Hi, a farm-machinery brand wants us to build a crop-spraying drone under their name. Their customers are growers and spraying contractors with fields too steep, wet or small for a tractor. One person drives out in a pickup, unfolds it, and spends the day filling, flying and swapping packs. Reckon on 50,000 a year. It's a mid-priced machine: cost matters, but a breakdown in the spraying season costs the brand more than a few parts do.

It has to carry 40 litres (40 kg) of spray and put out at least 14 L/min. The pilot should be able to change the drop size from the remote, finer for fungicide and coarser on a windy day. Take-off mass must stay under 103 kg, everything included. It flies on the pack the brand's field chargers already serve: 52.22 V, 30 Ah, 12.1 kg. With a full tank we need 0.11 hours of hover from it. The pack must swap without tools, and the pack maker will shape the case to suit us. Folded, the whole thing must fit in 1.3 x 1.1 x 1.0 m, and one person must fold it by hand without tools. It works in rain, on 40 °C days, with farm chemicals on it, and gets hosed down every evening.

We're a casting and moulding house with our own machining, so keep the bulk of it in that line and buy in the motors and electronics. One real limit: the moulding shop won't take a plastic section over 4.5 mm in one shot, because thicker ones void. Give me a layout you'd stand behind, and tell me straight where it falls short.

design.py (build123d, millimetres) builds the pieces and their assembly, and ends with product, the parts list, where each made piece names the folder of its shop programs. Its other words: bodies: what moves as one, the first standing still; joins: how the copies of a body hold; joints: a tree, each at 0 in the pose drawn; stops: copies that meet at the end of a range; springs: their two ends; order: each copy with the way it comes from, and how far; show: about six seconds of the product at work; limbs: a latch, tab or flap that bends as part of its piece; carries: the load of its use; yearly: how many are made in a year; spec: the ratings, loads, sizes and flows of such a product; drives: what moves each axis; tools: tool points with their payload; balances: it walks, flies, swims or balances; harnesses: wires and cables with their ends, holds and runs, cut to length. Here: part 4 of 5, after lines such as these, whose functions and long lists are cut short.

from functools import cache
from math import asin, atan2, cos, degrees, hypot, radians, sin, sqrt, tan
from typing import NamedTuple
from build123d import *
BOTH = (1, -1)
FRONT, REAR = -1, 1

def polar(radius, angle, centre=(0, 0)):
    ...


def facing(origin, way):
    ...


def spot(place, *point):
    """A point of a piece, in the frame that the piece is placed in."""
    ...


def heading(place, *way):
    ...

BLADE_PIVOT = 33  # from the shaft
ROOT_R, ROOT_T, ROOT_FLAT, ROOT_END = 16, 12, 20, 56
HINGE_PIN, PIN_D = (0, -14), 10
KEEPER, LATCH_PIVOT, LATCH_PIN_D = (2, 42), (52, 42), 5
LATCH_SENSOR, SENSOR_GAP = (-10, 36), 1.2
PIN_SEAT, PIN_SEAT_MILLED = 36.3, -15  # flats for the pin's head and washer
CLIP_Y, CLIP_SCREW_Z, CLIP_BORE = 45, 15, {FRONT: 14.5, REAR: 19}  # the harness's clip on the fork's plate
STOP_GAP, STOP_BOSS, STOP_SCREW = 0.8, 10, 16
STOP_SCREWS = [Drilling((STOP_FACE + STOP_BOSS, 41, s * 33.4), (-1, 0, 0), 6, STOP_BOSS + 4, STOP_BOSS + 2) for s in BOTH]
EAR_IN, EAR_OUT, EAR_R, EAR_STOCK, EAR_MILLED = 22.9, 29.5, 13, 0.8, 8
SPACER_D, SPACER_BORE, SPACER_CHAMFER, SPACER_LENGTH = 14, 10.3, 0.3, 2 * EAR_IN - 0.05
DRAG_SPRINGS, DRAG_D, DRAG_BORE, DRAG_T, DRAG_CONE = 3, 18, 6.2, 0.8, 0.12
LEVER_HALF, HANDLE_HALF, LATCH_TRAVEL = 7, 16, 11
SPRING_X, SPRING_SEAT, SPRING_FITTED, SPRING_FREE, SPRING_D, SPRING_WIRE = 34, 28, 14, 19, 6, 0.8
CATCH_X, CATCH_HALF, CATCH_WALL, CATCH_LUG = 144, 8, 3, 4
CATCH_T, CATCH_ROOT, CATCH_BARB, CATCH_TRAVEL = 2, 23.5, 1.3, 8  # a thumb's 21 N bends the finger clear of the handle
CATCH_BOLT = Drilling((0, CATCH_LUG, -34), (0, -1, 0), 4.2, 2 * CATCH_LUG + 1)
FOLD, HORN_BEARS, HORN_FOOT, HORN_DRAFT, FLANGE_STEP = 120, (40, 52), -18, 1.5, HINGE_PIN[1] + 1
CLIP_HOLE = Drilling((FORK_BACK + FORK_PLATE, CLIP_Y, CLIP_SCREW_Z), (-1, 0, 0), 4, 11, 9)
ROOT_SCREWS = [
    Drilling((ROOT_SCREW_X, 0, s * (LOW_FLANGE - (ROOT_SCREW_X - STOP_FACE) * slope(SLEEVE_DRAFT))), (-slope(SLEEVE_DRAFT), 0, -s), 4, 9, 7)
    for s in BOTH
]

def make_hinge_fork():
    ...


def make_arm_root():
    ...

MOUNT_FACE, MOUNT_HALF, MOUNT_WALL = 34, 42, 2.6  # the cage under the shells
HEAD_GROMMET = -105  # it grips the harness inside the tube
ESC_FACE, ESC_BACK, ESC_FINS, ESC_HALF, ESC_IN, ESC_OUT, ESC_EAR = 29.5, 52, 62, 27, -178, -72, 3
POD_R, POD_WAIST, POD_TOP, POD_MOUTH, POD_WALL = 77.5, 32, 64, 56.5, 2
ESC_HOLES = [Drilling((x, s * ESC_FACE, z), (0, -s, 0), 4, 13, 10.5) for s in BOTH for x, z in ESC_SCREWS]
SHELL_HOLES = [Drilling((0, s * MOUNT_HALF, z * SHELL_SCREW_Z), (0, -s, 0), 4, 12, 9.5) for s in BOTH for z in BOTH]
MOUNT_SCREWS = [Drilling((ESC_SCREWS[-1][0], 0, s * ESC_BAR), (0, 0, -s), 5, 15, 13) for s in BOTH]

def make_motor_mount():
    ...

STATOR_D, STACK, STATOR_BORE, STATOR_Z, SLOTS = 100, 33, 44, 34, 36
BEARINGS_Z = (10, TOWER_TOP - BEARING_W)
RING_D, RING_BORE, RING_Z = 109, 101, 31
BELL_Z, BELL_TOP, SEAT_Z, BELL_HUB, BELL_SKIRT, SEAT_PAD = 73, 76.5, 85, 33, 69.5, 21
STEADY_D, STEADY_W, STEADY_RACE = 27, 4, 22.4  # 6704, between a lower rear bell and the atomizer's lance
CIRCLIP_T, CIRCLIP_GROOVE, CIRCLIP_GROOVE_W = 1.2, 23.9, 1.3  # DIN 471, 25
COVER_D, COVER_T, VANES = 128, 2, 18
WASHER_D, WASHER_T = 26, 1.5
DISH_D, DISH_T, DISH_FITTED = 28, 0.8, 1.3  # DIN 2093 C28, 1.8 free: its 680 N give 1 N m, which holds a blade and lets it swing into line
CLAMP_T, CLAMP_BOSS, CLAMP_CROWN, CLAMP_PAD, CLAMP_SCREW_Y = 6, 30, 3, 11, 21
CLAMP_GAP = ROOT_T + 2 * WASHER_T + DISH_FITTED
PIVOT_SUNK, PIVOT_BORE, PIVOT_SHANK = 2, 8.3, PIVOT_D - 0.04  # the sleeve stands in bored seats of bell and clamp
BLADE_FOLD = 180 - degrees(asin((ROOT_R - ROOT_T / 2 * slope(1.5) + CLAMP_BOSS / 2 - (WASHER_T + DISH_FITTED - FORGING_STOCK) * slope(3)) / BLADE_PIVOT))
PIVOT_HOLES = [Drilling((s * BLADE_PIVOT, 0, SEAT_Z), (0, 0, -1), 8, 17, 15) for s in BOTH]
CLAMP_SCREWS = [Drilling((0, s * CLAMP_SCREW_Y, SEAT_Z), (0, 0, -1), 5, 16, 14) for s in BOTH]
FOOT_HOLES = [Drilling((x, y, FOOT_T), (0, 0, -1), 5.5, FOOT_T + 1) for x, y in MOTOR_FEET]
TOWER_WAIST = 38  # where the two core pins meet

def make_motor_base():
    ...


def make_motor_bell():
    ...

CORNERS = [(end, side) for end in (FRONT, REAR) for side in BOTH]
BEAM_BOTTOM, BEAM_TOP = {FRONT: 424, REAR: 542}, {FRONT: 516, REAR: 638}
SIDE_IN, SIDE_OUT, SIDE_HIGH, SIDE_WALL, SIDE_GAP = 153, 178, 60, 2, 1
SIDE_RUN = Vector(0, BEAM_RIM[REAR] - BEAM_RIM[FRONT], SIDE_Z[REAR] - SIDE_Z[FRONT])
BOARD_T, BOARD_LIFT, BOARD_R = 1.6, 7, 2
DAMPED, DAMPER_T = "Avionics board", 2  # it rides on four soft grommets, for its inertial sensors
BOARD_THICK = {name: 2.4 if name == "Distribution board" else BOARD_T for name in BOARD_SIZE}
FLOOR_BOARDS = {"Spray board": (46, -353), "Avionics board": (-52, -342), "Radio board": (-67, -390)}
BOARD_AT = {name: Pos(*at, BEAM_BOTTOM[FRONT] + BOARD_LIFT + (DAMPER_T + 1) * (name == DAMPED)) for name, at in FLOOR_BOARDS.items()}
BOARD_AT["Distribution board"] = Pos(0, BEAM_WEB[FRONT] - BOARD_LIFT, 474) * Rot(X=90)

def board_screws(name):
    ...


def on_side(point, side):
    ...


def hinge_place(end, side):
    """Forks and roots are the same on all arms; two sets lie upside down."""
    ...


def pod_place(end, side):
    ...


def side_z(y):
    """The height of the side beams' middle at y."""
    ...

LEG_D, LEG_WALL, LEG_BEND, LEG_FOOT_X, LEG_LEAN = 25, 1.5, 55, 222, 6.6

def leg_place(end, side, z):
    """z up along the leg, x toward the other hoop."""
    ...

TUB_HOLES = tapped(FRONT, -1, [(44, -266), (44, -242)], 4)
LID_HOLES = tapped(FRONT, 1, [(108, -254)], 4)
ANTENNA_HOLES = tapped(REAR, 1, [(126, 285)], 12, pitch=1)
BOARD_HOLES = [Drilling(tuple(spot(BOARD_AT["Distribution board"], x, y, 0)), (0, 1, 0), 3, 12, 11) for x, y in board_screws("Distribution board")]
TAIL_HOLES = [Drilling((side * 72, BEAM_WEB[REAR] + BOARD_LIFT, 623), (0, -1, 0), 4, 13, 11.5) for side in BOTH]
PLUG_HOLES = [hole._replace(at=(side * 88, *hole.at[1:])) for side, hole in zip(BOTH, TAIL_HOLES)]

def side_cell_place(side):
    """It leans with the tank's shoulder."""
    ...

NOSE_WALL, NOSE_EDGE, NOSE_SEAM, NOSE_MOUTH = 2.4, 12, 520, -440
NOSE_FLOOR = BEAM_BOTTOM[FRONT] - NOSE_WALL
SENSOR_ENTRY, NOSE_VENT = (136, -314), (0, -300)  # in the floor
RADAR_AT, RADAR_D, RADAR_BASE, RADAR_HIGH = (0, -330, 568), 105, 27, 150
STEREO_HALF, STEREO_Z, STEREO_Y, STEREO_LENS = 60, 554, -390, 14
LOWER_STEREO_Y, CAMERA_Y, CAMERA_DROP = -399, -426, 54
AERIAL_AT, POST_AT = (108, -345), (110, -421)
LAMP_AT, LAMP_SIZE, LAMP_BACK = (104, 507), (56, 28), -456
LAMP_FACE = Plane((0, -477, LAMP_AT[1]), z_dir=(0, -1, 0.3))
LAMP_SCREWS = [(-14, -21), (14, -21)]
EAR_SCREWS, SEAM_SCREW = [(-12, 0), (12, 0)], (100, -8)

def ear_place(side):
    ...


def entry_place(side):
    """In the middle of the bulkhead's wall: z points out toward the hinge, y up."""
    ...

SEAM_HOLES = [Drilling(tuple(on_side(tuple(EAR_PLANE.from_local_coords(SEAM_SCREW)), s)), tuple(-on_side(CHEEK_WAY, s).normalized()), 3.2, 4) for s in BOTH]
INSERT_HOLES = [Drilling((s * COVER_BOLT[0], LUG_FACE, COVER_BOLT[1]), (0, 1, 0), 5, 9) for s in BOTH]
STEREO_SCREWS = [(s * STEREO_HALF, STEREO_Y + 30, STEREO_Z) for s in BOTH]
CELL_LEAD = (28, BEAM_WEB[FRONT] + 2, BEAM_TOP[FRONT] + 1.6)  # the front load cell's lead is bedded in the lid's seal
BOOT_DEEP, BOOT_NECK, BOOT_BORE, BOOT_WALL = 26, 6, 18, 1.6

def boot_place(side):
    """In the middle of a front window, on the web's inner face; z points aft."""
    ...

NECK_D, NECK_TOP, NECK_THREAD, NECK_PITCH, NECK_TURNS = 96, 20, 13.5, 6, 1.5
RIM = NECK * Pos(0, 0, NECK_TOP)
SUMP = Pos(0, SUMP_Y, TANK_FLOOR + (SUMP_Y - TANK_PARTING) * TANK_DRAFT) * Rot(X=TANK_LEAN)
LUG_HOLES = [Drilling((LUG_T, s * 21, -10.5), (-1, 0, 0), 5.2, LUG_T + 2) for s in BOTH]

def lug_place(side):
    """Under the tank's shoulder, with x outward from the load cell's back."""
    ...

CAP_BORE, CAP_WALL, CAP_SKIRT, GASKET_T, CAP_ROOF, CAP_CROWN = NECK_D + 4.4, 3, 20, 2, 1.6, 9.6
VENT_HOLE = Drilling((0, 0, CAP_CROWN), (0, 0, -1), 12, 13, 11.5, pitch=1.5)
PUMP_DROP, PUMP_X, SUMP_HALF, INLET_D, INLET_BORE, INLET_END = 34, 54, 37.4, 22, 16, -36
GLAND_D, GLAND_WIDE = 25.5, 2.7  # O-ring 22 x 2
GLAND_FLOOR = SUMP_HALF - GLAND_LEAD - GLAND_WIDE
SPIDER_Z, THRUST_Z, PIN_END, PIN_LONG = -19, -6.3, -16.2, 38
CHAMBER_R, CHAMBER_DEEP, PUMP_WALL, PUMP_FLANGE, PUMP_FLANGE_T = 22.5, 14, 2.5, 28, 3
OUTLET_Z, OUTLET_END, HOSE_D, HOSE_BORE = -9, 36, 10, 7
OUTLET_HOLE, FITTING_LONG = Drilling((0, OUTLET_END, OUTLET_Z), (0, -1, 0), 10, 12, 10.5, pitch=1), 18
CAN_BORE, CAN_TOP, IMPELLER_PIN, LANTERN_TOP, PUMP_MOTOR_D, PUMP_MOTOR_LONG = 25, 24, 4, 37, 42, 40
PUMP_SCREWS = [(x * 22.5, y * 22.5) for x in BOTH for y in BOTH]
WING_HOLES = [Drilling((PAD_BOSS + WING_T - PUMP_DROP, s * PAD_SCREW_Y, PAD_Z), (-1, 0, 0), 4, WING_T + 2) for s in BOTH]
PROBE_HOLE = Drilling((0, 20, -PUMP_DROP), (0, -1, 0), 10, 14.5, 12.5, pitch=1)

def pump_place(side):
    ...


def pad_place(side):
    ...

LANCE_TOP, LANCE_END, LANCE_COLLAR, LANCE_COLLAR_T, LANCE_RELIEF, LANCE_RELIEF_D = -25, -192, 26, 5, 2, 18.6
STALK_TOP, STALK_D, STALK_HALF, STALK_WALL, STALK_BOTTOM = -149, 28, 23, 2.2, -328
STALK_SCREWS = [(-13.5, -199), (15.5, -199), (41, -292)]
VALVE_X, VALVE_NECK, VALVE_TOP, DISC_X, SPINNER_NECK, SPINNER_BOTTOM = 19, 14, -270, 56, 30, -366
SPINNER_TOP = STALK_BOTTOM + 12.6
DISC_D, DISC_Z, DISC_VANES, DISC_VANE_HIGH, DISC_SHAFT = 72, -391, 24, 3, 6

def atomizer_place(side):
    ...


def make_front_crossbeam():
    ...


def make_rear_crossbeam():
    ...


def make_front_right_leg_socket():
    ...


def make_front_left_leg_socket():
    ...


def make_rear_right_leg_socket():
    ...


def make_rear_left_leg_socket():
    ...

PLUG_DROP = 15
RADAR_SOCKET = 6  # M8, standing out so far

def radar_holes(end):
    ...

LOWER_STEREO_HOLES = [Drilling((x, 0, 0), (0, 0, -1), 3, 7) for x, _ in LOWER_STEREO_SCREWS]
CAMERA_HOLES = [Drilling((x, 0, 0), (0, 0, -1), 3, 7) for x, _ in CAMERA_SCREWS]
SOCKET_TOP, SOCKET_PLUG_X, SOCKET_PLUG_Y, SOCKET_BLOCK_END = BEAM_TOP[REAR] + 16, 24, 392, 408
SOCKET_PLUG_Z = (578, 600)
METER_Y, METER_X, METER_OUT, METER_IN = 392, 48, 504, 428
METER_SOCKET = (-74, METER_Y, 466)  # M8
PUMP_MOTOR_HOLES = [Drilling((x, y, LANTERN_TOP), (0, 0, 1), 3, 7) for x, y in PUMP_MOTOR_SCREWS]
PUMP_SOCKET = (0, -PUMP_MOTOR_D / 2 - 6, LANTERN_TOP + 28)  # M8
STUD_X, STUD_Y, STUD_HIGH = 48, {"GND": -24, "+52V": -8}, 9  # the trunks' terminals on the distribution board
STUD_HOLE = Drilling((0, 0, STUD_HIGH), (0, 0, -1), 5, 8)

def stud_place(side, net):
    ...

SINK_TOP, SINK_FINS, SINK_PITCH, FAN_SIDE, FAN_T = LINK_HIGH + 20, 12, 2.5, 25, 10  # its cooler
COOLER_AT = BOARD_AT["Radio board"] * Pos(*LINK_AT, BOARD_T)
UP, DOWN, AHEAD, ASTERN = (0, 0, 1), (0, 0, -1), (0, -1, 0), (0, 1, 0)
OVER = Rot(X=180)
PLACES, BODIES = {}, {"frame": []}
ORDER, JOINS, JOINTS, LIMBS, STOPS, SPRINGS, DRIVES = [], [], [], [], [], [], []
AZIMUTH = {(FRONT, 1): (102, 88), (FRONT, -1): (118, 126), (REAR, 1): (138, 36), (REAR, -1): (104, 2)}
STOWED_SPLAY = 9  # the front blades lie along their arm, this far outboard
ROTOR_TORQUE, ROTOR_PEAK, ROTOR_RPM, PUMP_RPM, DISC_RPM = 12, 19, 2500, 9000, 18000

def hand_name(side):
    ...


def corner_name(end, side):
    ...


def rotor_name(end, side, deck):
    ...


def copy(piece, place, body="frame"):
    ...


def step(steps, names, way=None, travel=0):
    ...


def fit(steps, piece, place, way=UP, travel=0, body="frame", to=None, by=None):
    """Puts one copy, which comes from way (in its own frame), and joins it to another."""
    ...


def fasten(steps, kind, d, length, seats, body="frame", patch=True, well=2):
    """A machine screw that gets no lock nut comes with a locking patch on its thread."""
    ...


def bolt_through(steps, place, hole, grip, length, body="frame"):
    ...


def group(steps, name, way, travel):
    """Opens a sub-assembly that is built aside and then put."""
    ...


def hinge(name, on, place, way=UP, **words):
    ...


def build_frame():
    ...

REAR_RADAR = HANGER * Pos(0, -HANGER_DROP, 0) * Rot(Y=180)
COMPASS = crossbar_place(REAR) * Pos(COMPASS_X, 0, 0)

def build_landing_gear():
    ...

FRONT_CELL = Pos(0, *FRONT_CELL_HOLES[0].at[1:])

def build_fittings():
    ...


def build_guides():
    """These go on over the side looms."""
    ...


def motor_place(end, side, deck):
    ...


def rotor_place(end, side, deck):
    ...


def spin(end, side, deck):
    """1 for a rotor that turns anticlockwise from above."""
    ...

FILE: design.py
def build_motor(steps, end, side, deck):
    arm, rotor = f"{corner_name(end, side)} arm", rotor_name(end, side, deck)
    fixed, turning = motor_place(end, side, deck), rotor_place(end, side, deck)
    motor = group(steps, f"{rotor} motor", heading(fixed, *UP), 170)
    base = fit(motor, "Motor base", fixed, body=arm)
    stator = fit(motor, "Stator", fixed * Pos(0, 0, STATOR_Z), UP, 45, arm, base, "glue")
    inners = []
    for z, way in zip(BEARINGS_Z, (DOWN, UP)):
        outer, inner = copy("Bearing outer ring", fixed * Pos(0, 0, z), arm), copy("Bearing inner ring", fixed * Pos(0, 0, z), rotor)
        step(motor, [outer, inner], heading(fixed, *way), 25)
        JOINS.append([outer, base, "press"])
        inners.append(inner)
    spindle = group(motor, f"{rotor} bell", heading(fixed, *UP), 80)
    bell = fit(spindle, "Motor bell", turning, body=rotor)
    shaft = fit(spindle, "Motor shaft", turning, UP, 85, rotor, bell, "press")
    JOINS.extend([inner, shaft, "glue"] for inner in inners)
    magnets = fit(spindle, "Magnet ring", turning * Pos(0, 0, RING_Z), DOWN, 70, rotor, bell, "glue")
    if (end, deck) == (REAR, -1):  # it also centres the motor on the lance, before the feet are screwed down
        seat = fixed * Pos(0, 0, SEAT_Z - STEADY_W)
        steady = [copy("Lance bearing outer ring", seat, rotor), copy("Lance bearing inner ring", seat, arm)]
        step(spindle, steady, heading(fixed, *UP), 10)
        JOINS.append([steady[0], bell, "press"])
    fit(motor, "Circlip", turning * Pos(0, 0, BEARINGS_Z[0] - CIRCLIP_T - 0.05), DOWN, 15, rotor, shaft, "snap")
    fasten(steps, "ISO4762", 5, 14, [fixed * h.seat() for h in FOOT_HOLES], arm)
    hinge(rotor, arm, fixed * Pos(0, 0, TOWER_WAIST), (0, 0, deck))
    DRIVES.append({"joint": rotor, "by": [stator, magnets], "rated": ROTOR_TORQUE, "peak": ROTOR_PEAK, "speed": 6 * ROTOR_RPM})


def stowed(end, side, turns=0):
    """The joint values at which an arm's blades lie together: inward on the front arms, outward on the rear ones."""
    values = {}
    for deck, azimuth in zip(BOTH, AZIMUTH[end, side]):
        rotor, aim = rotor_name(end, side, deck), 180 + side * STOWED_SPLAY if end == FRONT else 0
        values[rotor] = (aim - 90 - azimuth + 180) % 360 - 180 + 360 * turns * spin(end, side, deck)
        values |= {f"{rotor} blade A": 90, f"{rotor} blade B": -90}
    return values


def sensor_place(end, side):
    """The latch sensor looks up at the hook through the fork's lower lug."""
    return hinge_place(end, side) * Pos(*LATCH_SENSOR, 0) * Rot(X=90 + 90 * end * side) * Pos(0, 0, LEVER_HALF + SENSOR_GAP)


def build_arm(end, side):
    name, joint, pod = corner_name(end, side), hinge_place(end, side), pod_place(end, side)
    arm, latch, fork = f"{name} arm", f"{name} latch", f"Hinge fork-{CORNERS.index((end, side)) + 1}"
    released = {f"{name} catch": CATCH_TRAVEL}
    first = stowed(FRONT, side) | stowed(REAR, side) | released | {latch: LATCH_TRAVEL}
    if end == REAR:
        ahead = corner_name(FRONT, side)
        first |= {f"{ahead} catch": CATCH_TRAVEL, f"{ahead} latch": LATCH_TRAVEL, f"{ahead} arm": FOLD}
    steps = group(ORDER, arm, heading(joint, 1, 0, 0), 60)
    tube = fit(steps, f"{name.capitalize()} arm tube", joint, body=arm)
    collar = joint * Pos(CATCH_X, 0, 0) * Rot(Y=90 - 90 * end * side)
    catch = fit(steps, "Latch catch", collar, (-end * side, 0, 0), 140, arm, tube, "clamp")
    bolt_through(steps, collar, CATCH_BOLT, 2 * CATCH_LUG, 16, arm)
    LIMBS.append({"name": f"{name} catch", "of": catch, "box": [[-CATCH_HALF - 1, CATCH_ROOT + 1, HANDLE_HALF - 2], [CATCH_HALF + 1, 52, 24]],
                  "at": spot(collar, 0, CATCH_ROOT + 1, HANDLE_HALF + 0.4 + CATCH_T / 2), "axis": heading(collar, 1, 0, 0), "range": [0, CATCH_TRAVEL]})
    root = fit(steps, "Arm root", joint, (-1, 0, 0), 120, arm, tube, "glue")
    fit(steps, "Front head grommet" if end == FRONT else "Rear head grommet", pod * Pos(HEAD_GROMMET, 0, 0) * Rot(Y=90), UP, 60, arm, tube, "glue")
    fit(steps, "Motor mount", pod, (1, 0, 0), 120, arm, tube, "glue")
    fasten(steps, "ISO7380", 4, 6, [joint * h.seat() for h in ROOT_SCREWS], arm)
    fasten(steps, "ISO7380", 5, 12, [pod * h.seat() for h in MOUNT_SCREWS], arm)
    for face in BOTH:
        ear = joint * Pos(*HINGE_PIN, 0) * Rot(X=90 - 90 * face)
        fit(steps, "Hinge bush", ear * Pos(0, 0, (EAR_IN + EAR_OUT) / 2), UP, 15, arm, root, "press")
        fit(steps, "Friction washer", ear * Pos(0, 0, EAR_OUT), UP, 10, arm)
    fit(steps, "Hinge spacer", joint * Pos(*HINGE_PIN, -SPACER_LENGTH / 2), (-1, 0, 0), 25, arm)
    for hole in STOP_SCREWS:
        stop = fit(steps, "Stop screw", joint * hole.seat(STOP_SCREW - STOP_BOSS - STOP_GAP), UP, 15, arm)
        fit(steps, "Stop nut", joint * hole.seat(), UP, 10, arm)
    spring = fit(steps, "Latch spring", joint * facing((SPRING_X, SPRING_SEAT, 0), ASTERN), UP, 30, arm)
    lever = fit(steps, "Latch lever", joint, ASTERN, 30, latch)
    fit(steps, "Latch pin", joint * Pos(*LATCH_PIVOT, -13), UP, 30, arm, root, "press")
    keeper = f"Latch keeper-{CORNERS.index((end, side)) + 1}"
    hinge(arm, "frame", joint * Pos(*HINGE_PIN), DOWN, range=[0, FOLD], after=first, holds_by=[lever, keeper])  # latched only when spread
    hinge(latch, arm, joint * Pos(*LATCH_PIVOT), range=[0, LATCH_TRAVEL], after=released)
    STOPS.extend({"joint": arm, "at": at, "between": [piece, fork]} for at, piece in ((0, stop), (FOLD, root)))
    STOPS.extend({"joint": latch, "at": at, "between": [lever, other]} for at, other in ((0, keeper), (LATCH_TRAVEL, root)))
    SPRINGS.append({"copy": spring, "from": [arm, spot(joint, SPRING_X, SPRING_SEAT, 0)], "to": [latch, spot(joint, SPRING_X, SPRING_SEAT + SPRING_FITTED, 0)]})
    if end == REAR:
        fit(steps, "Lance", atomizer_place(side), DOWN, 20, arm)
    for deck in BOTH:
        build_motor(steps, end, side, deck)
        face = pod * Rot(X=90 - 90 * deck)
        controller = fit(steps, "Motor controller", face, ASTERN, 30, arm)
        fasten(steps, "ISO4762", 4, 12, [face * h.seat(ESC_EAR) for h in ESC_HOLES[:4]], arm)
        if heading(face, *ASTERN).Y < 0:
            lens = face * Plane((ESC_IN, (ESC_FACE + ESC_BACK) / 2, 0), x_dir=ASTERN, z_dir=(-1, 0, 0)).location
            fit(steps, "Red lens" if end == FRONT else "Green lens", lens, UP, 10, arm, controller, "glue")
    upright = Rot(X=90 - 90 * end * side)
    for at, pin in ((HINGE_PIN, "Hinge pin"), (KEEPER, "Latch keeper")):
        fit(ORDER, pin, joint * Pos(*at) * upright * Pos(0, 0, PIN_SEAT), UP, 90)
        under = joint * Pos(*at) * upright * OVER * Pos(0, 0, PIN_SEAT)
        if at == KEEPER:
            fit(ORDER, "Washer M6", under, UP, 12)
            fit(ORDER, "Lock nut M6", under * Pos(0, 0, 1.6), UP, 12)
        else:
            for k in range(DRAG_SPRINGS):
                fit(ORDER, "Hinge spring", under * Pos(0, 0, k * DRAG_T), UP, 12)
            fit(ORDER, "Lock nut M6", under * Pos(0, 0, DRAG_SPRINGS * DRAG_T + DRAG_CONE), UP, 12)
    fit(ORDER, "Latch sensor", sensor_place(end, side), UP, 35)
    fit(ORDER, "Sensor nut", sensor_place(end, side) * Pos(0, 0, PIN_SEAT - LEVER_HALF - SENSOR_GAP), UP, 10)


CAMERA = Pos(0, CAMERA_Y, NOSE_FLOOR)
LOWER_STEREO = Pos(0, LOWER_STEREO_Y, NOSE_FLOOR)


def build_nose():
    panel = group(ORDER, "distribution board", AHEAD, 30)
    bare = fit(panel, "Distribution board", BOARD_AT["Distribution board"])
    for stud in (stud_place(side, net) for side in BOTH for net in STUD_Y):
        fit(panel, "Power terminal", stud, UP, 10, to=bare, by="press")
        fasten(panel, "ISO7380", 5, 8, [stud * STUD_HOLE.seat(1.2)])
    fasten(ORDER, "ISO4762", 3, 8, [h.seat(BOARD_THICK["Distribution board"]) for h in BOARD_HOLES])
    tub = group(ORDER, "nose tub", AHEAD, 120)
    shell = fit(tub, "Nose tub", Location())
    fit(tub, "Web seal", Location(), (0, 1, 1), 20, to=shell, by="glue")
    fit(tub, "Nose vent", Pos(*NOSE_VENT, BEAM_BOTTOM[FRONT]), UP, 10, to=shell, by="glue")
    for side in BOTH:
        fit(tub, "Sensor grommet", Pos(side * SENSOR_ENTRY[0], SENSOR_ENTRY[1], NOSE_FLOOR), UP, 10, to=shell, by="snap")
        fit(tub, "Cable guard", ear_place(side), UP, 10)
        fasten(tub, "TAPPING", 2.9, 9.5, [ear_place(side) * Pos(x, y, -NOSE_WALL) * OVER for x, y in EAR_SCREWS])
        aerial = Pos(side * AERIAL_AT[0], AERIAL_AT[1], NOSE_FLOOR)
        fit(tub, "Radio aerial", aerial, DOWN, 15)
        fit(tub, "Aerial nut", aerial * Pos(0, 0, NOSE_WALL), UP, 12)
    fit(tub, "Lower stereo camera", LOWER_STEREO, DOWN, 10)
    camera = [copy("Camera mount", CAMERA), copy("Pilot camera", CAMERA * Pos(0, 0, -CAMERA_DROP), "camera tilt")]
    step(tub, camera, DOWN, 10)
    fasten(tub, "ISO4762", 3, 8, [place * h.seat(NOSE_WALL) for place, holes in ((LOWER_STEREO, LOWER_STEREO_HOLES), (CAMERA, CAMERA_HOLES)) for h in holes])
    hinge("camera tilt", "frame", CAMERA * Pos(0, 0, -CAMERA_DROP), (1, 0, 0), range=[-15, 90])
    DRIVES.append({"joint": "camera tilt", "by": camera, "rated": 0.08, "peak": 0.2, "speed": 90})
    for name in FLOOR_BOARDS:
        seats = [BOARD_AT[name] * Pos(x, y) for x, y in board_screws(name)]
        if name == DAMPED:
            soft = group(tub, "avionics board", UP, 100)
            bare = fit(soft, name, BOARD_AT[name])
            for seat in seats:
                fit(soft, "Board damper", seat, UP, 8, to=bare, by="snap")
            fasten(tub, "TAPPING", 2.9, 13, [seat * Pos(0, 0, BOARD_T + DAMPER_T) for seat in seats])
        else:
            fit(tub, name, BOARD_AT[name], UP, 100)
            fasten(tub, "TAPPING", 2.9, 8, [seat * Pos(0, 0, BOARD_T) for seat in seats])
    cooler = [copy("Radio sink", COOLER_AT), copy("Radio fan", COOLER_AT)]
    step(tub, cooler, UP, 70)
    JOINS.append([cooler[0], "Radio board-1", "glue"])
    fasten(ORDER, "ISO7380", 4, 8, [h.seat(NOSE_WALL) for h in TUB_HOLES])
    for side in BOTH:
        fit(ORDER, "Arm grommet", entry_place(side), ASTERN, 75)
    fit(ORDER, "Lid seal", Location(), UP, 10, to=shell, by="glue")


def build_pump(side):
    place, rotor = pump_place(side), f"{hand_name(side)} pump"
    fit(ORDER, "Pump collar", place * Pos(0, 0, SUMP_HALF - PUMP_X - 12), UP, 20, to="Sump tee-1", by="clamp")
    pump = group(ORDER, rotor, heading(place, *UP), 25)
    motor = [copy("Pump motor", place), copy("Pump motor shaft", place, rotor)]
    step(pump, motor)
    upright = place * Rot(Z=90 - 90 * side)
    fit(pump, "Pump housing", upright, DOWN, 20)
    fasten(pump, "ISO7380", 3, 8, [place * h.seat(PUMP_FLANGE_T) for h in PUMP_MOTOR_HOLES])
    fit(pump, "Driving magnet", place, DOWN, 35, rotor, motor[1], "press")
    fit(pump, "Pump can", place, DOWN, 30)
    fit(pump, "Impeller pin", place * Pos(0, 0, PIN_END), DOWN, 30)
    wheel = group(pump, f"{rotor} impeller", heading(place, *DOWN), 40)
    impeller = fit(wheel, "Impeller", place, body=rotor)  # only the magnets tie it to the motor's shaft
    fit(wheel, "Impeller magnet", place, UP, 20, rotor, impeller, "weld")
    fit(pump, "Thrust washer", place * Pos(0, 0, THRUST_Z), DOWN, 15)
    fit(pump, "Pump seal", place * Pos(0, 0, 0.75), DOWN, 20)
    fit(pump, "Pump casing", place, DOWN, 20)
    fit(pump, "Hose fitting", place * OUTLET_HOLE.seat(), UP, 12)
    fit(pump, "Inlet seal", place * Pos(0, 0, GLAND_FLOOR + GLAND_WIDE / 2 - PUMP_X), DOWN, 22)
    fasten(pump, "TAPPING", 2.9, 16, [place * Pos(x, y, 2 * PUMP_FLANGE_T) for x, y in PUMP_SCREWS])
    fasten(ORDER, "TAPPING", 3.5, 16, [upright * hole.seat() for hole in WING_HOLES])
    hinge(rotor, "frame", place * Pos(0, 0, LANTERN_TOP))
    DRIVES.append({"joint": rotor, "by": motor, "rated": 0.13, "peak": 0.3, "speed": 6 * PUMP_RPM})


def build_tank():
    tank = group(ORDER, "tank", UP, 480)
    body = fit(tank, "Tank", Location())
    fit(tank, "Sump tee", SUMP, DOWN, 10, to=body, by="weld")
    fit(tank, "Level switch", SUMP * PROBE_HOLE.seat(), UP, 15)
    for side in BOTH:
        fit(tank, "Tank lug", lug_place(side), DOWN, 10, to=body, by="weld")
        fit(tank, "Pump pad", pad_place(side), DOWN, 10, to=body, by="weld")
        for hole in LUG_HOLES:
            fit(ORDER, "Washer M5", lug_place(side) * hole.seat(), UP, 25)
        fasten(ORDER, "ISO7380", 5, 16, [lug_place(side) * hole.seat(1) for hole in LUG_HOLES])
    fit(tank, "Strainer", RIM * Pos(0, 0, 0.1), UP, 80, to=body, by="rests")  # the shut cap also holds it down
    cap = group(tank, "tank cap", heading(RIM, *UP), 24)
    tank[-1] |= {"lead": NECK_PITCH, "at": RIM.position}
    lid = fit(cap, "Tank cap", RIM, body="tank cap")
    fit(cap, "Cap gasket", RIM * Pos(0, 0, CAP_ROOF - GASKET_T), DOWN, 25, "tank cap", lid, "press")
    fit(cap, "Cap vent", RIM * VENT_HOLE.seat(), UP, 15, "tank cap")
    JOINTS.append({"name": "tank cap", "type": "screw", "on": "frame", "moves": "tank cap", "at": RIM.position, "axis": heading(RIM, *UP),
                   "pitch": NECK_PITCH, "range": [0, 360 * NECK_TURNS], "comes_out": True})
    for side in BOTH:
        build_pump(side)

def build_atomizer(side):
    place, arm, rotor = atomizer_place(side), f"{corner_name(REAR, side)} arm", f"{hand_name(side)} atomizer"
    fit(ORDER, "Atomizer shell", place, ASTERN, 30, arm)
    feed = group(ORDER, f"{rotor} feed", heading(place, *AHEAD), 40)
    valve = fit(feed, "Spray valve", place * Pos(VALVE_X, 0, 0), body=arm)
    fit(feed, "Feed tube", place, DOWN, 15, arm, valve, "glue")
    axis = place * Pos(DISC_X, 0, 0)
    spinner = group(ORDER, rotor, heading(place, *AHEAD), 60)
    motor = [copy("Atomizer motor", axis, arm), copy("Atomizer shaft", axis, rotor)]
    step(spinner, motor)
    wheel = group(spinner, f"{rotor} disc", heading(place, *DOWN), 25)
    disc = fit(wheel, "Spray disc", axis * Pos(0, 0, DISC_Z), body=rotor)
    fit(wheel, "Disc cover", axis * Pos(0, 0, DISC_Z + DISC_VANE_HIGH), UP, 10, rotor, disc, "weld")
    fit(spinner, "Disc nut", axis * Pos(0, 0, DISC_Z - 2.2) * OVER, UP, 12, rotor)
    hinge(rotor, arm, axis * Pos(0, 0, SPINNER_BOTTOM))
    DRIVES.append({"joint": rotor, "by": motor, "rated": 0.1, "peak": 0.2, "speed": 6 * DISC_RPM})


def lamp_place(side):
    return Pos(side * LAMP_AT[0], 0, 0)


def close_covers():
    for end, side in CORNERS:
        arm = f"{corner_name(end, side)} arm"
        for deck in BOTH:
            face = pod_place(end, side) * Rot(X=90 - 90 * deck)
            fit(ORDER, "Pod shell", face, ASTERN, 90, arm)
            fasten(ORDER, "ISO7380", 4, 10, [face * h.seat(POD_WALL) for h in SHELL_HOLES[:2]], arm)
        if end == REAR:
            fit(ORDER, "Atomizer cover", atomizer_place(side), AHEAD, 30, arm)
            fasten(ORDER, "TAPPING", 2.9, 9.5, [atomizer_place(side) * facing((x, -1.8, z), AHEAD) for x, z in STALK_SCREWS], arm)
            band = copy("Atomizer collar", atomizer_place(side) * Pos(0, 0, STALK_TOP - 10), arm)
            ORDER.append({"put": [band], "in_place": "wound"})  # laid round both halves, hooked and crimped
            JOINS.append([band, f"Atomizer shell-{BOTH.index(side) + 1}", "clamp"])
    fit(ORDER, "Tail cover", Location(), ASTERN, 100)
    fasten(ORDER, "ISO7380", 4, 10, [h.seat(2) for h in TAIL_HOLES])
    lid = group(ORDER, "nose lid", AHEAD, 0)
    ORDER[-1]["path"] = [[0, 0, 14], [0, -260, 0]]
    cover = fit(lid, "Nose lid", Location())
    for hole in INSERT_HOLES:
        fit(lid, "Cover insert", hole.seat(), UP, 10, to=cover, by="press")  # knurled, and set with heat
    lid.append({"put": [copy("Upper stereo camera", Pos(0, STEREO_Y, STEREO_Z))], "path": [[0, 10.5, 0], [0, 0, -60]]})
    fasten(lid, "TAPPING", 2.9, 9.5, [Pos(at) * OVER * Pos(0, 0, 2) for at in STEREO_SCREWS])
    core = fit(lid, "Front radar", Pos(RADAR_AT), UP, 20)
    fasten(lid, "ISO7380", 4, 10, [Pos(RADAR_AT) * h.seat(NOSE_WALL) for h in radar_holes(FRONT)])
    fit(lid, "Front radome", Pos(RADAR_AT) * Pos(0, 0, RADAR_BASE), UP, 130, to=core, by="glue")
    fasten(ORDER, "ISO7380", 4, 8, [h.seat(2) for h in LID_HOLES])
    fasten(ORDER, "TAPPING", 2.9, 8, [h.seat() for h in SEAM_HOLES])
    fasten(ORDER, "TAPPING", 3.5, 16, [Pos(side * POST_AT[0], POST_AT[1], NOSE_SEAM - 2) * OVER for side in BOTH])
    front = group(ORDER, "front cover", AHEAD, 40)
    face = fit(front, "Front cover", Location())
    for side in BOTH:
        lamp = fit(front, "Spotlight", lamp_place(side), ASTERN, 50, to=face, by="glue")  # sealant round its window, as round the stereo lenses
        fasten(front, "TAPPING", 2.9, 9.5, [lamp_place(side) * facing((x, LAMP_BACK, LAMP_AT[1] + z), ASTERN) for x, z in LAMP_SCREWS])
        for x, _ in LAMP_SCREWS:
            fit(front, "Spotlight glass", lamp_place(side) * Pos(x, 0, 0) * LAMP_FACE.location, UP, 10, to=lamp, by="glue")
    fit(front, "Cover seal", Location(), ASTERN, 10, to=face, by="glue")
    fasten(ORDER, "ISO4762", 4, 8, [h.seat(2) for h in INSERT_HOLES])


def build_propeller(end, side, deck):
    place, rotor = rotor_place(end, side, deck), rotor_name(end, side, deck)
    fit(ORDER, "Cooling cover", place * Pos(0, 0, SEAT_Z - COVER_T), UP, 100, rotor)
    blades = []
    for letter, turn in (("A", 0), ("B", 180)):
        seat, name = place * Rot(Z=turn) * Pos(BLADE_PIVOT, 0, SEAT_Z), f"{rotor} blade {letter}"
        fit(ORDER, "Blade sleeve", seat * Pos(0, 0, -PIVOT_SUNK), UP, 10, rotor)
        washer = fit(ORDER, "Blade washer", seat, UP, 20, rotor)
        middle, leaf = seat * Pos(0, 0, WASHER_T + ROOT_T / 2) * Rot(X=90 - 90 * deck), group(ORDER, name, heading(seat, *UP), 20)
        sense = "CCW" if spin(end, side, deck) > 0 else "CW"
        core = fit(leaf, f"Blade core {sense}", middle, body=name)
        skin = fit(leaf, f"Blade {sense}", middle, UP, 20, name, core, "overmould")
        blades.append((name, skin))
        fit(leaf, "Blade bush", seat * Pos(0, 0, WASHER_T), UP, 15, name, skin, "press")
        fit(ORDER, "Blade washer", seat * Pos(0, 0, WASHER_T + ROOT_T), UP, 10, rotor)
        fit(ORDER, "Blade spring", seat * Pos(0, 0, CLAMP_GAP - DISH_FITTED), UP, 10, rotor)
        hinge(name, rotor, middle, range=[-BLADE_FOLD, BLADE_FOLD], holds_by=[washer, skin])
    clamp = fit(ORDER, "Blade clamp", place * Pos(0, 0, SEAT_Z + CLAMP_GAP), UP, 100, rotor)
    STOPS.extend({"joint": name, "at": way * BLADE_FOLD, "between": [leaf, clamp]} for name, leaf in blades for way in BOTH)
    step(ORDER, [copy("Blade bolt", place * h.seat(CLAMP_GAP + CLAMP_T), rotor) for h in PIVOT_HOLES], heading(place, *UP), 36)
    fasten(ORDER, "ISO4762", 5, 35, [place * h.seat(CLAMP_GAP + CLAMP_T) for h in CLAMP_SCREWS], rotor)


build_frame()
for corner in CORNERS:
    build_arm(*corner)
build_landing_gear()
build_fittings()
build_nose()
build_guides()
build_tank()
for hand in BOTH:
    build_propeller(REAR, hand, -1)  # these go over the lances, ahead of the atomizers
    build_atomizer(hand)
close_covers()
for corner, storey in ((c, s) for c in CORNERS for s in BOTH if (c[0], s) != (REAR, -1)):
    build_propeller(*corner, storey)
fit(ORDER, "Battery", Location(), UP, 300, to="Battery guide-1", by="snap")
JOINS.append(["Battery-1", "Battery guide-2", "snap"])


# ---------------------------------------------------------------- electrics

PACK_VOLTS, LOW_VOLTS = 52.22, 12
# What each user draws without end; a motor at hover with a full tank.
WATTS = {"motor": 1675, "pump": 150, "atomizer": 220, "valve": 5, "front radar": 12, "rear radar": 10, "stereo camera": 3,
         "pilot camera": 4, "spotlight": 5, "antenna": 1, "flow meter": 2, "sensor": 0.2, "board": 1.5, "radio": 8, "fan": 0.5}
POWER, SPRAY_POWER, PHASES = ["GND", "+52V"], ["GND", "+52V_S"], ["U", "V", "W"]
HEAVY = 1.19  # wires and contacts are sized for a hover at the 103 kg limit, which takes so much more
SENSOR_BUS, VIDEO = ["CAN2H", "CAN2L"], ["ETH_TXP", "ETH_TXN", "ETH_RXP", "ETH_RXN"]
BUS_ORDER = ["FR", "RR", "RL", "FL"]  # the motor bus runs out and back through each arm in turn
THROTTLES = [f"PWM_{arm}{deck}" for arm in BUS_ORDER for deck in "UL"]
RADIO_LINK = ["+12V_A", "GND", "LINK_TX", "LINK_RX"]


def motor_bus(stretch):
    return [f"CAN1{line}" + f"_{stretch}" * bool(stretch) for line in "HL"]


SPRAY_LINK = ["GND", *SENSOR_BUS]
FLIGHT_LINK = ["+12V_A", "GND", "+12V_C", "GND", *motor_bus(0), *SENSOR_BUS, "LAMP", "LATCHES", "PACK", "GND", *THROTTLES]


def bus_drop(rail):
    return [f"+12V_{rail}", "GND", *SENSOR_BUS]


def arm_nets(arm):
    k = BUS_ORDER.index(arm)
    return [*motor_bus(k), f"PWM_{arm}U", "GND", *motor_bus(k + 1), f"PWM_{arm}L"]


def latch_nets(arm):
    return [f"+12V_{arm[1]}", "GND", f"LATCH_{arm}"]


def loom_nets(hand):
    return [*arm_nets(f"R{hand}"), *bus_drop(hand), *latch_nets(f"R{hand}")]


def spray_nets(hand):
    return [f"PUMP_{hand}", "GND", f"PUMP_PWM_{hand}", f"DISC_{hand}", "GND", f"DISC_PWM_{hand}", f"COIL_{hand}", f"VALVE_{hand}"]


def cell_nets(place):
    return ["+3V3_CELL", "GND", f"CELL_{place}P", f"CELL_{place}N"]


# By board and reference: what a socket serves, and its nets from pin 1 on.
SOCKETS = {
    "Distribution board": {
        "J1": ("right trunk plus M5", ["+52V"]), "J2": ("left trunk plus M5", ["+52V"]),
        "J3": ("right trunk minus M5", ["GND"]), "J4": ("left trunk minus M5", ["GND"]),
        **{f"J{k}": ("XT90", POWER) for k in (5, 6, 7, 8)},
        "J9": ("right arm", arm_nets("FR")), "J10": ("left arm", arm_nets("FL")),
        "J11": ("right loom", loom_nets("R")), "J12": ("left loom", loom_nets("L")),
        "J13": ("front radar", bus_drop("N")), "J14": ("spotlights", ["+12V_S", "LAMPS"] * 2),
        "J15": ("avionics", FLIGHT_LINK), "J16": ("XT60", SPRAY_POWER), "J17": ("spray bus", SPRAY_LINK),
        "J18": ("right latch", latch_nets("FR")), "J19": ("left latch", latch_nets("FL")),
    },
    "Spray board": {
        "J1": ("XT60", SPRAY_POWER), "J2": ("spray bus", SPRAY_LINK),
        "J3": ("right drives", spray_nets("R")), "J4": ("left drives", spray_nets("L")),
        "J5": ("right cell", cell_nets("R")), "J6": ("left cell", cell_nets("L")), "J7": ("front cell", cell_nets("F")),
        "J8": ("level", ["+3V3", "GND", "LEVEL"]),
    },
    "Avionics board": {
        "J1": ("distribution", FLIGHT_LINK), "J2": ("upper stereo", bus_drop("C")), "J3": ("lower stereo", bus_drop("C")),
        "J4": ("pilot camera", [*bus_drop("C"), "TILT"]), "J5": ("radio", RADIO_LINK),
    },
    "Radio board": {"J1": ("avionics", RADIO_LINK), "J2": ("U.FL", ["AERIAL_R", "GND"]), "J3": ("U.FL", ["AERIAL_L", "GND"]), "J4": ("video", VIDEO),
                    "J5": ("fan", ["+5V", "GND"])},
}

# Rails: 52 V from the pack: 272 A at hover with a full tank, 321 A at 103 kg, 700 A for seconds, where the flight controller caps it. The pack's own switch and fuse cut it;
#        the remote stops the motors. Each 12 V branch has its own 100 V converter, good for 1.25 A and limited to 1.5:
#        right 0.92 A, left 0.25, front radar 1, spotlights 0.83, cameras 0.83, flight controller and radio 0.85.
#        The left one backs the last one up, through diodes. 3.3 V is made on each floor board.
# Motors: a controller each, up to 38 A at hover and 91 A for seconds, on AWG10 silicone and an XT90.
#         The rear ones plug into the battery socket, the front ones into the distribution board behind two 20 mm2 trunks.
#         CAN1 is one line through all eight, with 120 ohm at each end; each also has a PWM wire of its own, should the bus fail.
# Pumps, atomizers, valves: a fuse each on the spray board, behind 20 A on the distribution board. Valves shut without power.
# CAN2 is one line from the rear radar through the nose to the compass, which terminate it. Antennas, pack and flow meter hang on
#         splices in the tail, the other radar and the cameras on short stubs in the nose.
# The pilot camera's video goes by Ethernet to the radio. Latch sensors: distribution board. Load cells, level switch: spray board.
HARNESSES = []
# Each harness's free lengths, in the order of its runs.
FREE_LENGTHS = {
    "Front arm": [810, 140, 125, 140, 125, 23, 100, 65, 100, 115],
    "Motor": [90],
    "Rear arm": [738, 140, 125, 140, 125, 73, 63, 69, 50, 108, 320, 59, 75, 120],
    "Right loom": [48, 120, 130, 80, 69, 117, 155, 82, 77, 130, 125, 135, 65, 55, 53, 190, 185, 235, 105, 260, 125, 135, 220, 320, 120],
    "Latch": [100, 130],
    "Pump hose": [430],
    "Left loom": [48, 120, 130, 80, 69, 117, 155, 82, 77, 130, 200, 210, 65, 55, 53, 125, 185, 235, 235, 260, 125, 135, 220],
    "Spray power": [32],
    "Spray bus": [55],
    "Flight link": [55],
    "Radio link": [33],
    "Radio fan": [35],
    "Front radar": [90],
    "Upper stereo camera": [120],
    "Lower stereo camera": [90],
    "Camera mount": [130],
    "Front load cell": [40, 210],
    "Video": [100],
    "Spotlights": [95, 175, 175],
    "Right aerial": [125, 110],
    "Left aerial": [95],
}
HOSE = {"kind": f"PU hose {HOSE_D}x{HOSE_BORE} with wire helix", "d": HOSE_D}  # the helix keeps it open round a folded hinge
OUT_CABLE, BACK_CABLE = {"kind": "4x0.25 twisted pair cable", "d": 3.7}, {"kind": "3x0.25 twisted cable", "d": 3.3}
BUS_CABLE = {"kind": "4x0.14 twisted pair cable", "d": 3.2}
SENSOR_CABLE = {"kind": "3x0.14 cable", "d": 2.8}
CELL_CABLE = {"kind": "4x0.08 screened cable", "d": 2.8}
CORE_COLOURS = ["red", "black", "white", "blue", "yellow", "green", "orange", "violet", "grey", "brown"]


def amps(user, volts=LOW_VOLTS):
    return round(WATTS[user] / volts, 2)


class Harness:
    def __init__(self, name, after, side=1, pattern=None):
        self.side, self.lengths = side, iter(FREE_LENGTHS.get(pattern or name, ()))
        self.ends, self.holds, self.runs, self.wires, self.cables = {}, {}, [], [], []
        HARNESSES.append({"name": name, "after": after, "ends": self.ends, "holds": self.holds, "runs": self.runs, "wires": self.wires, "cables": self.cables})

    def points(self, *points):
        """Points that are given for the right side, on this harness's side."""
        return [on_side(point, self.side) for point in points]

    def plug(self, key, board_name, ref, **words):
        self.ends[key] = {"board": f"{board_name} board-1", "ref": ref, **words}

    def end(self, key, on, by, at, out, **words):
        self.ends[key] = {"on": on, "by": by, "at": at, "out": out, **words}

    def hold(self, key, at, along, **words):
        self.holds[key] = {"at": at, "along": along, **words}

    def run(self, *way, **words):
        via = []
        for item in way[:-1]:
            via += [item, next(self.lengths, 0)] if isinstance(item, str) else [item]
        self.runs.append({"via": [*via, way[-1]], **words})

    def wire(self, nets, first, second, size, current):
        """Single wires between two (end, first pin) pairs."""
        for k, net in enumerate(nets):
            colour = "black" if net in ("GND", *PHASES) else "red" if net[0] == "+" else CORE_COLOURS[k % len(CORE_COLOURS)]
            self.wires.append([net, f"{first[0]}.{first[1] + k}", f"{second[0]}.{second[1] + k}", f"{size} {colour}", current[k] if k < len(current) else 0.05])

    def cable(self, kind, nets, first, second, current=0.05):
        cores = [[net, str(first[1] + k), str(second[1] + k), CORE_COLOURS[k], current if k < 2 else 0.05] for k, net in enumerate(nets)]
        self.cables.append({**kind, "from": first[0], "to": second[0], "cores": cores})

    def line(self, kind, first, second):
        self.cables.append({**kind, "from": first, "to": second})


def spots(place, *points):
    return [spot(place, *point) for point in points]


def port(place, point, way):
    return spot(place, *point), heading(place, *way)


def tail_joint(side):
    """The sealed plugs between a rear arm and its side loom, under their clip."""
    return Vector(PLUG_HOLES[BOTH.index(side)].at) + Vector(-2 * side, -14, -PLUG_DROP - 8.2)


def wire_arm(end, side):
    number, hand, name = CORNERS.index((end, side)), BOTH.index(side), corner_name(end, side)
    pod, joint, where = pod_place(end, side), hinge_place(end, side), "Front" if end == FRONT else "Rear"
    arm = Harness(f"{name.capitalize()} arm", f"Motor controller-{2 * number + 2}", side, f"{where} arm")
    arm.hold("head", *port(pod, (HEAD_GROMMET, 0, 0), (1, 0, 0)), by=f"{where} head grommet-{hand + 1}")
    arm.hold("clip", *port(joint, (CLIP_HOLE.at[0] + CLIP_BORE[end] / 2 + 1.4, CLIP_Y, 0), ASTERN), by=f"{where} harness clip-{hand + 1}",
             after=f"Latch sensor-{number + 1}")
    arm.run("head", *spots(joint, (150, 0, 0), (60, 0, 0), (20, 3, 0), (-15, 6, 0), (-40, 22, 0)), "clip", cover="braid")
    code = where[0] + hand_name(side)[0].upper()
    arm.cable(OUT_CABLE, arm_nets(code)[:4], ("signal", 1), ("bus0", 1))
    arm.cable(BACK_CABLE, [*motor_bus(code), "GND"], ("bus0", 5), ("bus1", 5))
    arm.cable(BACK_CABLE, arm_nets(code)[4:], ("signal", 5), ("bus1", 1))
    for k, deck in enumerate(BOTH):
        face, motor = pod * Rot(X=90 - 90 * deck), 2 * number + k + 1
        arm.end(f"esc{k}", f"Motor controller-{motor}", "screw", *port(face, (ESC_OUT + 4, 36.5, -14), (1, 0, 0)), row=heading(face, *UP), pitch=6.5, amps=100, mm2=6)
        arm.end(f"bus{k}", f"Motor controller-{motor}", "spring", *port(face, (ESC_OUT + 4, 36.5, -1), (1, 0, 0)), row=heading(face, *UP), pitch=1.8)
        arm.run(f"esc{k}", *spots(face, (-38, 38, -13), (-26, 24, -10), (-50, 11, -8)), "head")
        arm.run(f"bus{k}", *spots(face, (-42, 38, 0), (-32, 26, 2), (-50, 14, 2)), "head")
        arm.wire(POWER, (f"power{k}", 1), (f"esc{k}", 1), "AWG10 silicone", [round(HEAVY * amps("motor", PACK_VOLTS))] * 2)
        phases = Harness(f"Motor {motor}", f"Motor controller-{motor}", pattern="Motor")
        phases.end("stator", f"Stator-{motor}", "lead", *port(face, (*polar(41, 110), MOUNT_FACE + STATOR_Z - 4), DOWN), row=heading(face, *polar(1, 20), 0), pitch=5.5)
        phases.end("esc", f"Motor controller-{motor}", "bullet", *port(face, (ESC_OUT, 47.5, 8), (1, 0, 0)), row=heading(face, *UP), pitch=8, amps=70, mm2=6, keyed="label")
        phases.run("stator", *spots(face, (-19, 50, 36), (-34, 50, 14)), "esc")
        phases.wire(PHASES, ("esc", 1), ("stator", 1), "AWG10 silicone", [35] * 3)
    if end == FRONT:
        for key, ref in (("power0", 5), ("power1", 7), ("signal", 9)):
            arm.plug(key, "Distribution", f"J{ref + hand}", after="@nose tub", keyed="length")
        arm.hold("body", *arm.points((80, -366, 500), (-1, -0.3, 0.15)))
        arm.hold("wall", *port(entry_place(side), (0, 0, 0), UP), by=f"Arm grommet-{hand + 1}", after=f"Arm grommet-{hand + 1}")
        arm.run("clip", "wall", *arm.points((104, -342, 489)), "body", cover="braid")
        for key, point in (("power0", (54, -348, 503)), ("power1", (30, -356, 503)), ("signal", (34, -350, 489))):
            arm.run("body", *arm.points(point), key)
        return
    for k, z in enumerate(SOCKET_PLUG_Z):
        arm.end(f"power{k}", "Battery socket-1", "XT90", *arm.points((SOCKET_PLUG_X, SOCKET_PLUG_Y, z), (1, 0, 0)), row=ASTERN, after="Flow meter-1", keyed="length")
    arm.end("signal", f"Plug clip-{hand + 1}", "Deutsch 12", tail_joint(side), ASTERN, row=(1, 0, 0), amps=7.5, mm2=0.5, mates=f"{hand_name(side).title()} loom.arm", after="@nose tub")
    arm.end("meter", "Flow meter-1", "fitting", *arm.points((METER_X, METER_Y, METER_OUT)), UP, after="@nose tub")
    arm.hold("body", *arm.points((104, 384, 577), (-1, 0.4, 0)))
    arm.run("clip", "body", cover="braid")
    arm.run("body", "power0")
    arm.run("body", "power1")
    arm.run("body", *arm.points((82, 378, 598)), "signal")
    arm.run("body", *arm.points((62, 393, 556)), "meter")
    stalk, fitted, nets = atomizer_place(side), f"@{hand_name(side)} atomizer", spray_nets(hand_name(side)[0].upper())
    arm.hold("stalk", *port(stalk, (2, 0, LANCE_END - 22), (0.2, 0, -1)))
    arm.end("feed", f"Spray valve-{hand + 1}", "fitting", *port(stalk, (VALVE_X, 0, VALVE_TOP), UP), after=fitted)
    arm.end("valve", f"Spray valve-{hand + 1}", "JST PH 2", *port(stalk, (VALVE_X - 8, 9, VALVE_TOP - 12), UP), row=heading(stalk, 1, 0, 0), after=fitted)
    arm.end("disc", f"Atomizer motor-{hand + 1}", "Micro-Fit 3", *port(stalk, (DISC_X, 0, SPINNER_TOP), UP), row=heading(stalk, *ASTERN), after=fitted)
    arm.run("head", *spots(pod, (-52, 0, 12), (-14, 0, 4), (0, 0, -28), (0, 0, LANCE_END + 10)), "stalk", cover="braid")
    arm.run("stalk", "feed")
    arm.run("stalk", *spots(stalk, (6, 11, -245)), "valve")
    arm.run("stalk", *spots(stalk, (24, -10, -240), (50, -4, -270)), "disc")
    arm.wire(nets[3:6], ("signal", 8), ("disc", 1), "AWG20", [amps("atomizer", PACK_VOLTS)] * 2)
    arm.wire(nets[6:], ("signal", 11), ("valve", 1), "AWG24", [amps("valve", PACK_VOLTS)] * 2)
    arm.line(HOSE, "meter", "feed")


LOOM_X, LOOM_TIES = SIDE_IN - 8.7, (225, 110, -10, -150)


def wire_side(side):
    k, hand, beam = BOTH.index(side), hand_name(side)[0].upper(), f"{hand_name(side).title()} side beam-1"
    loom, nets, drives = Harness(f"{hand_name(side).title()} loom", "@nose tub", side), loom_nets(hand), spray_nets(hand)
    at = loom.points
    for tie, y in enumerate(LOOM_TIES):
        loom.hold(f"tie{tie}", *at((LOOM_X, y, side_z(y))), SIDE_RUN, tie=beam)
    loom.hold("tail", *at((130, 268, 584), (0.6, -0.8, -0.1)))
    loom.hold("waist", *at((LOOM_X - 1, -85, side_z(-85))), SIDE_RUN)
    loom.hold("nose", *port(boot_place(side), (0, 0, BOOT_DEEP + BOOT_NECK / 2), DOWN), by=f"Front grommet-{k + 1}")
    loom.run("tail", "tie0", "tie1", "tie2", "waist", "tie3", *at((118, -207, 471)), "nose", cover="braid")

    loom.end("pack", "Battery socket-1", "lead", *at((SOCKET_PLUG_X, 362, 590), (1, 0, 0)), row=UP, pitch=9)
    loom.run("pack", *at((50, 350, 586), (68, 320, 580)), "tail")
    for pin, (key, net) in enumerate(zip(("minus", "plus"), POWER), 1):
        z = stud_place(side, net).position.Z
        loom.end(key, f"Power terminal-{2 * k + pin}", "ring M5", spot(stud_place(side, net), *STUD_HOLE.at), (side, 0, 0), row=AHEAD, amps=180, mm2=25)
        loom.run("nose", *at((90, -282, z + 1), (76, -297, z)), key)
        loom.wire([net], ("pack", pin), (key, 1), "20 mm2 silicone", [round((2 * HEAVY * WATTS["motor"] + WATTS["pump"] + WATTS["atomizer"]) / PACK_VOLTS + 1)])

    loom.plug("signals", "Distribution", f"J{11 + k}", keyed="length", fitted_in_place=True)
    loom.plug("drives", "Spray", f"J{3 + k}", keyed="length")
    loom.plug("scale", "Spray", f"J{5 + k}", keyed="length")
    loom.run("nose", *at((91, -298, 484), (73, -324, 486)), "signals")
    over = [(90, -303, 475), (76, -330, 475)] if side > 0 else [(-88, -305, 474), (-60, -338, 472), (-12, -350, 476)]
    loom.run("nose", *over, "drives")
    loom.run("nose", *([(97, -305, 466), (88, -348, 464)] if side > 0 else [(-94, -310, 468), (-60, -348, 464), (-10, -364, 468)]), "scale")

    loom.end("arm", f"Plug clip-{k + 1}", "Deutsch 12", tail_joint(side), AHEAD, row=(1, 0, 0), amps=7.5, mm2=0.5, mates=f"Rear {hand_name(side)} arm.signal")
    loom.run("arm", "tail")
    loom.cable(OUT_CABLE, nets[:4], ("signals", 1), ("arm", 1))
    loom.cable(BACK_CABLE, nets[4:7], ("signals", 5), ("arm", 5))
    loom.wire(drives[3:6], ("drives", 4), ("arm", 8), "AWG20", [amps("atomizer", PACK_VOLTS)] * 2)
    loom.wire(drives[6:], ("drives", 7), ("arm", 11), "AWG24", [amps("valve", PACK_VOLTS)] * 2)

    loom.end("antenna", f"Positioning antenna-{k + 1}", "lead", Vector(ANTENNA_HOLES[k].at) - Vector(0, 0, 11), DOWN)
    loom.run("antenna", *at((122, 284, 602)), "tail")
    loom.ends["splice"] = {"by": "splice", "at": on_side((104, 302, 560), side), "along": on_side((-0.6, 0.8, 0), side)}
    loom.run("tail", "splice")
    load = amps("rear radar" if side > 0 else "flow meter")
    loom.cable(OUT_CABLE, nets[7:11], ("signals", 8), ("splice", 1), load + amps("antenna"))
    loom.cable(BUS_CABLE, nets[7:11], ("splice", 1), ("antenna", 1), amps("antenna"))
    for tie, z in enumerate((275, 440)):
        loom.hold(f"leg{tie}", *port(leg_place(REAR, side, z), (*polar(LEG_D / 2 + 1.8, -45 * side), 0), UP), tie=f"{hand_name(side).title()} landing hoop-1")
    if side > 0:
        loom.end("last", "Rear radar-1", "M8 4", *port(REAR_RADAR, (0, 0, -RADAR_SOCKET), DOWN))
        loom.end("unit", "Battery socket-1", "lead", (SOCKET_PLUG_X, 350, 568), (1, 0, 0))
        down, aside = [(168, 405, 150), (178, 420, 215)], [(56, 344, 569), (74, 326, 567)]
    else:
        loom.end("last", "Compass-1", "lead", *port(COMPASS, (-14, 15, 0), (-1, 0, 0)))
        loom.end("unit", "Flow meter-1", "M8 4", METER_SOCKET, (-1, 0, 0))
        down, aside = [(-160, 414, 226)], [(-128, 384, 486), (-62, 360, 548), (-60, 338, 570)]
    loom.run("last", *down, "leg0", "leg1", *at((120, 350, 500), (76, 360, 548), (76, 338, 570)), "splice")
    loom.run("unit", *aside, "splice")
    for key, current in (("last", load if side > 0 else 0.05), ("unit", 0.05 if side > 0 else load)):
        loom.cable(BUS_CABLE, nets[7:11], ("splice", 1), (key, 1), current)

    front = Harness(f"{hand_name(side).title()} latch", "@nose tub", side, "Latch")
    for harness, end in ((front, FRONT), (loom, REAR)):
        harness.end("latch", f"Latch sensor-{CORNERS.index((end, side)) + 1}", "lead", *port(sensor_place(end, side), (0, 0, 34), UP))
    loom.run("latch", *at((182, 342, 518), (125, 352, 520), (90, 356, 548), (86, 338, 572)), "tail")
    loom.cable(SENSOR_CABLE, nets[11:], ("signals", 12), ("latch", 1))
    front.plug("board", "Distribution", f"J{18 + k}", keyed="length", fitted_in_place=True)
    front.hold("floor", *at((*SENSOR_ENTRY, NOSE_FLOOR + NOSE_WALL / 2)), UP, by=f"Sensor grommet-{k + 1}")
    front.run("latch", *at((168, -304, 400), (146, -311, 398)), "floor", *at((116, -326, 452), (86, -326, 488)), "board")
    front.cable(SENSOR_CABLE, latch_nets(f"F{hand}"), ("board", 1), ("latch", 1))

    loom.end("cell", f"Side load cell-{k + 1}", "lead", spot(side_cell_place(side), 8, side * 28, 16), AHEAD)
    loom.run("cell", "waist")
    loom.cable(CELL_CABLE, cell_nets(hand), ("scale", 1), ("cell", 1))

    fitted = "@left pump"
    loom.end("pump", f"Pump motor-{k + 1}", "M8 3", *port(pump_place(side), PUMP_SOCKET, AHEAD), after=fitted)
    loom.hold("sump", *at((140, -45, 300)), UP)
    loom.run("pump", *at((128, -48, 202)), "sump")
    loom.run("sump", *at((141, -48, 450)), "waist", cover="braid")
    loom.wire(drives[:3], ("drives", 1), ("pump", 1), "AWG22", [amps("pump", PACK_VOLTS)] * 2)
    if side > 0:
        loom.end("probe", "Level switch-1", "M5 3", *port(SUMP * PROBE_HOLE.seat(), (0, 0, 12), UP), after=fitted)
        loom.plug("level", "Spray", "J8", keyed="colour")
        loom.run("probe", (20, 104, 206), (108, 88, 212), (142, 10, 232), "sump")
        loom.run("nose", (98, -303, 460), (88, -338, 458), "level")
        loom.cable(SENSOR_CABLE, SOCKETS["Spray board"]["J8"][1], ("level", 1), ("probe", 1))

    hose = Harness(f"{hand_name(side).title()} pump hose", fitted, side, "Pump hose")
    hose.end("pump", f"Hose fitting-{k + 1}", "fitting", *port(pump_place(side), (0, OUTLET_END + FITTING_LONG, OUTLET_Z), ASTERN))
    hose.end("meter", "Flow meter-1", "fitting", *at((METER_X, METER_Y, METER_IN)), DOWN)
    hose.run("pump", *at((46, 190, 218), (48, 340, 318)), "meter")
    hose.line(HOSE, "pump", "meter")


def wire_nose():
    for name, first, second, size, current, way in (
        ("Spray power", ("Distribution", "J16"), ("Spray", "J1"), "AWG14 silicone", 2 * sum(amps(user, PACK_VOLTS) for user in ("pump", "atomizer", "valve")), []),
        ("Spray bus", ("Distribution", "J17"), ("Spray", "J2"), "AWG26", 0.05, []),
        ("Flight link", ("Distribution", "J15"), ("Avionics", "J1"), "AWG26", 0.85, []),
        ("Radio link", ("Avionics", "J5"), ("Radio", "J1"), "AWG26", amps("radio") + amps("fan"), [(-78, -369, 452)]),
    ):
        link = Harness(name, "@nose tub")
        link.plug("a", *first)
        link.plug("b", *second)
        link.run("a", *way, "b", cover="twisted")
        link.wire(SOCKETS[f"{first[0]} board"][first[1]][1], ("a", 1), ("b", 1), size, [current] * (4 if name == "Flight link" else 2))
    for on, after, mouth, socket, kind, user, way in (
        ("Front radar", "@nose lid", port(Pos(RADAR_AT), (0, 0, -RADAR_SOCKET), DOWN), ("Distribution", "J13"), BUS_CABLE, "front radar", [(0, -334, 522)]),
        ("Upper stereo camera", "@nose lid", ((-30, STEREO_Y + 7, STEREO_Z - 8), DOWN), ("Avionics", "J2"), BUS_CABLE, "stereo camera", [(-34, -386, 500)]),
        ("Lower stereo camera", "Radio board-1", (LOWER_STEREO.position, UP), ("Avionics", "J3"), BUS_CABLE, "stereo camera", [(-12, -382, 462)]),
        ("Camera mount", "Radio board-1", (CAMERA.position + Vector(2, 0, 0), UP), ("Avionics", "J4"), {"kind": "5x0.14 twisted cable", "d": 3.4}, "pilot camera", [(-14, -412, 458), (-44, -378, 464)]),
        ("Front load cell", "@nose tub", port(FRONT_CELL, (28, -10, 3), AHEAD), ("Spray", "J7"), CELL_CABLE, "sensor", ["seal", (30, -340, 526), (50, -388, 505), (78, -378, 470)]),
    ):
        lead = Harness(on, after)
        lead.end("unit", f"{on}-1", "lead", *mouth)
        lead.plug("board", *socket, keyed="length")
        if "seal" in way:
            lead.hold("seal", CELL_LEAD, AHEAD, by="Lid seal-1", after="Lid seal-1")
        lead.run("unit", *way, "board")
        lead.cable(kind, SOCKETS[f"{socket[0]} board"][socket[1]][1], ("board", 1), ("unit", 1), amps(user))
    fan = Harness("Radio fan", "Radio fan-1")
    fan.end("unit", "Radio fan-1", "lead", *port(COOLER_AT, (FAN_SIDE / 2, 2, SINK_TOP + 2), (1, 0, 0)), row=ASTERN)
    fan.plug("board", "Radio", "J5")
    fan.run("unit", "board", cover="twisted")
    fan.wire(SOCKETS["Radio board"]["J5"][1], ("board", 1), ("unit", 1), "AWG28", [amps("fan", 5)] * 2)
    video = Harness("Video", "Radio board-1")
    video.end("unit", "Camera mount-1", "lead", CAMERA.position + Vector(-2, 0, 0), UP)
    video.plug("board", "Radio", "J4", keyed="length")
    video.run("unit", (-12, -420, 452), (-36, -402, 460), "board")
    video.cable(BUS_CABLE, VIDEO, ("board", 1), ("unit", 1))
    lamps = Harness("Spotlights", "@nose lid")
    lamps.plug("board", "Distribution", "J14", keyed="length")
    lamps.hold("fork", (0, -385, 492), AHEAD)
    lamps.run("board", "fork", cover="sleeve")
    for k, side in enumerate(BOTH):
        lamps.end(f"lamp{k}", f"Spotlight-{k + 1}", "JST PH 2", (side * 86, LAMP_BACK, LAMP_AT[1]), ASTERN, row=UP)
        lamps.run("fork", (side * 22, -425, 478), (side * 52, -410, 474), (side * 78, -412, 498), f"lamp{k}", cover="sleeve")
        lamps.wire(["+12V_S", "LAMPS"], ("board", 1 + 2 * k), (f"lamp{k}", 1), "AWG24", [amps("spotlight")] * 2)
        coax = Harness(f"{hand_name(side).title()} aerial", "Radio board-1", side)
        coax.end("aerial", f"Radio aerial-{k + 1}", "lead", *coax.points((*AERIAL_AT, NOSE_FLOOR + 9)), UP)
        coax.plug("radio", "Radio", f"J{2 + k}", exit=AHEAD, keyed="length")
        if side > 0:
            coax.hold("floor", (48, -411, BEAM_BOTTOM[FRONT] + 0.7), (1, 0, 0), by="tape", on="Nose tub-1")
        coax.run("aerial", *coax.points((107, -358, 446), (98, -394, 440)), *(["floor", (-10, -413, 430)] if side > 0 else [(-78, -403, 440)]), "radio")
        coax.line({"kind": "coax 1.13", "d": 1.13}, "aerial", "radio")


for corner in CORNERS:
    wire_arm(*corner)
for hand in BOTH:
    wire_side(hand)
wire_nose()


def placed(piece, shape):
    return [place * shape for place in PLACES[piece]]


if __name__ == "__main__":
    assembly = Compound(children=[
        *placed("Front crossbeam", make_front_crossbeam()),  # Front crossbeam
        *placed("Rear crossbeam", make_rear_crossbeam()),  # Rear crossbeam
        *placed("Hinge fork", make_hinge_fork()),  # Hinge fork
        *placed("Arm root", make_arm_root()),  # Arm root
        *placed("Motor base", make_motor_base()),  # Motor base
        *placed("Motor bell", make_motor_bell()),  # Motor bell
        *placed("Front right leg socket", make_front_right_leg_socket()),  # Front right leg socket
        *placed("Front left leg socket", make_front_left_leg_socket()),  # Front left leg socket
        *placed("Rear right leg socket", make_rear_right_leg_socket()),  # Rear right leg socket
        *placed("Rear left leg socket", make_rear_left_leg_socket()),  # Rear left leg socket

        *placed("Motor mount", make_motor_mount()),  # Motor mount
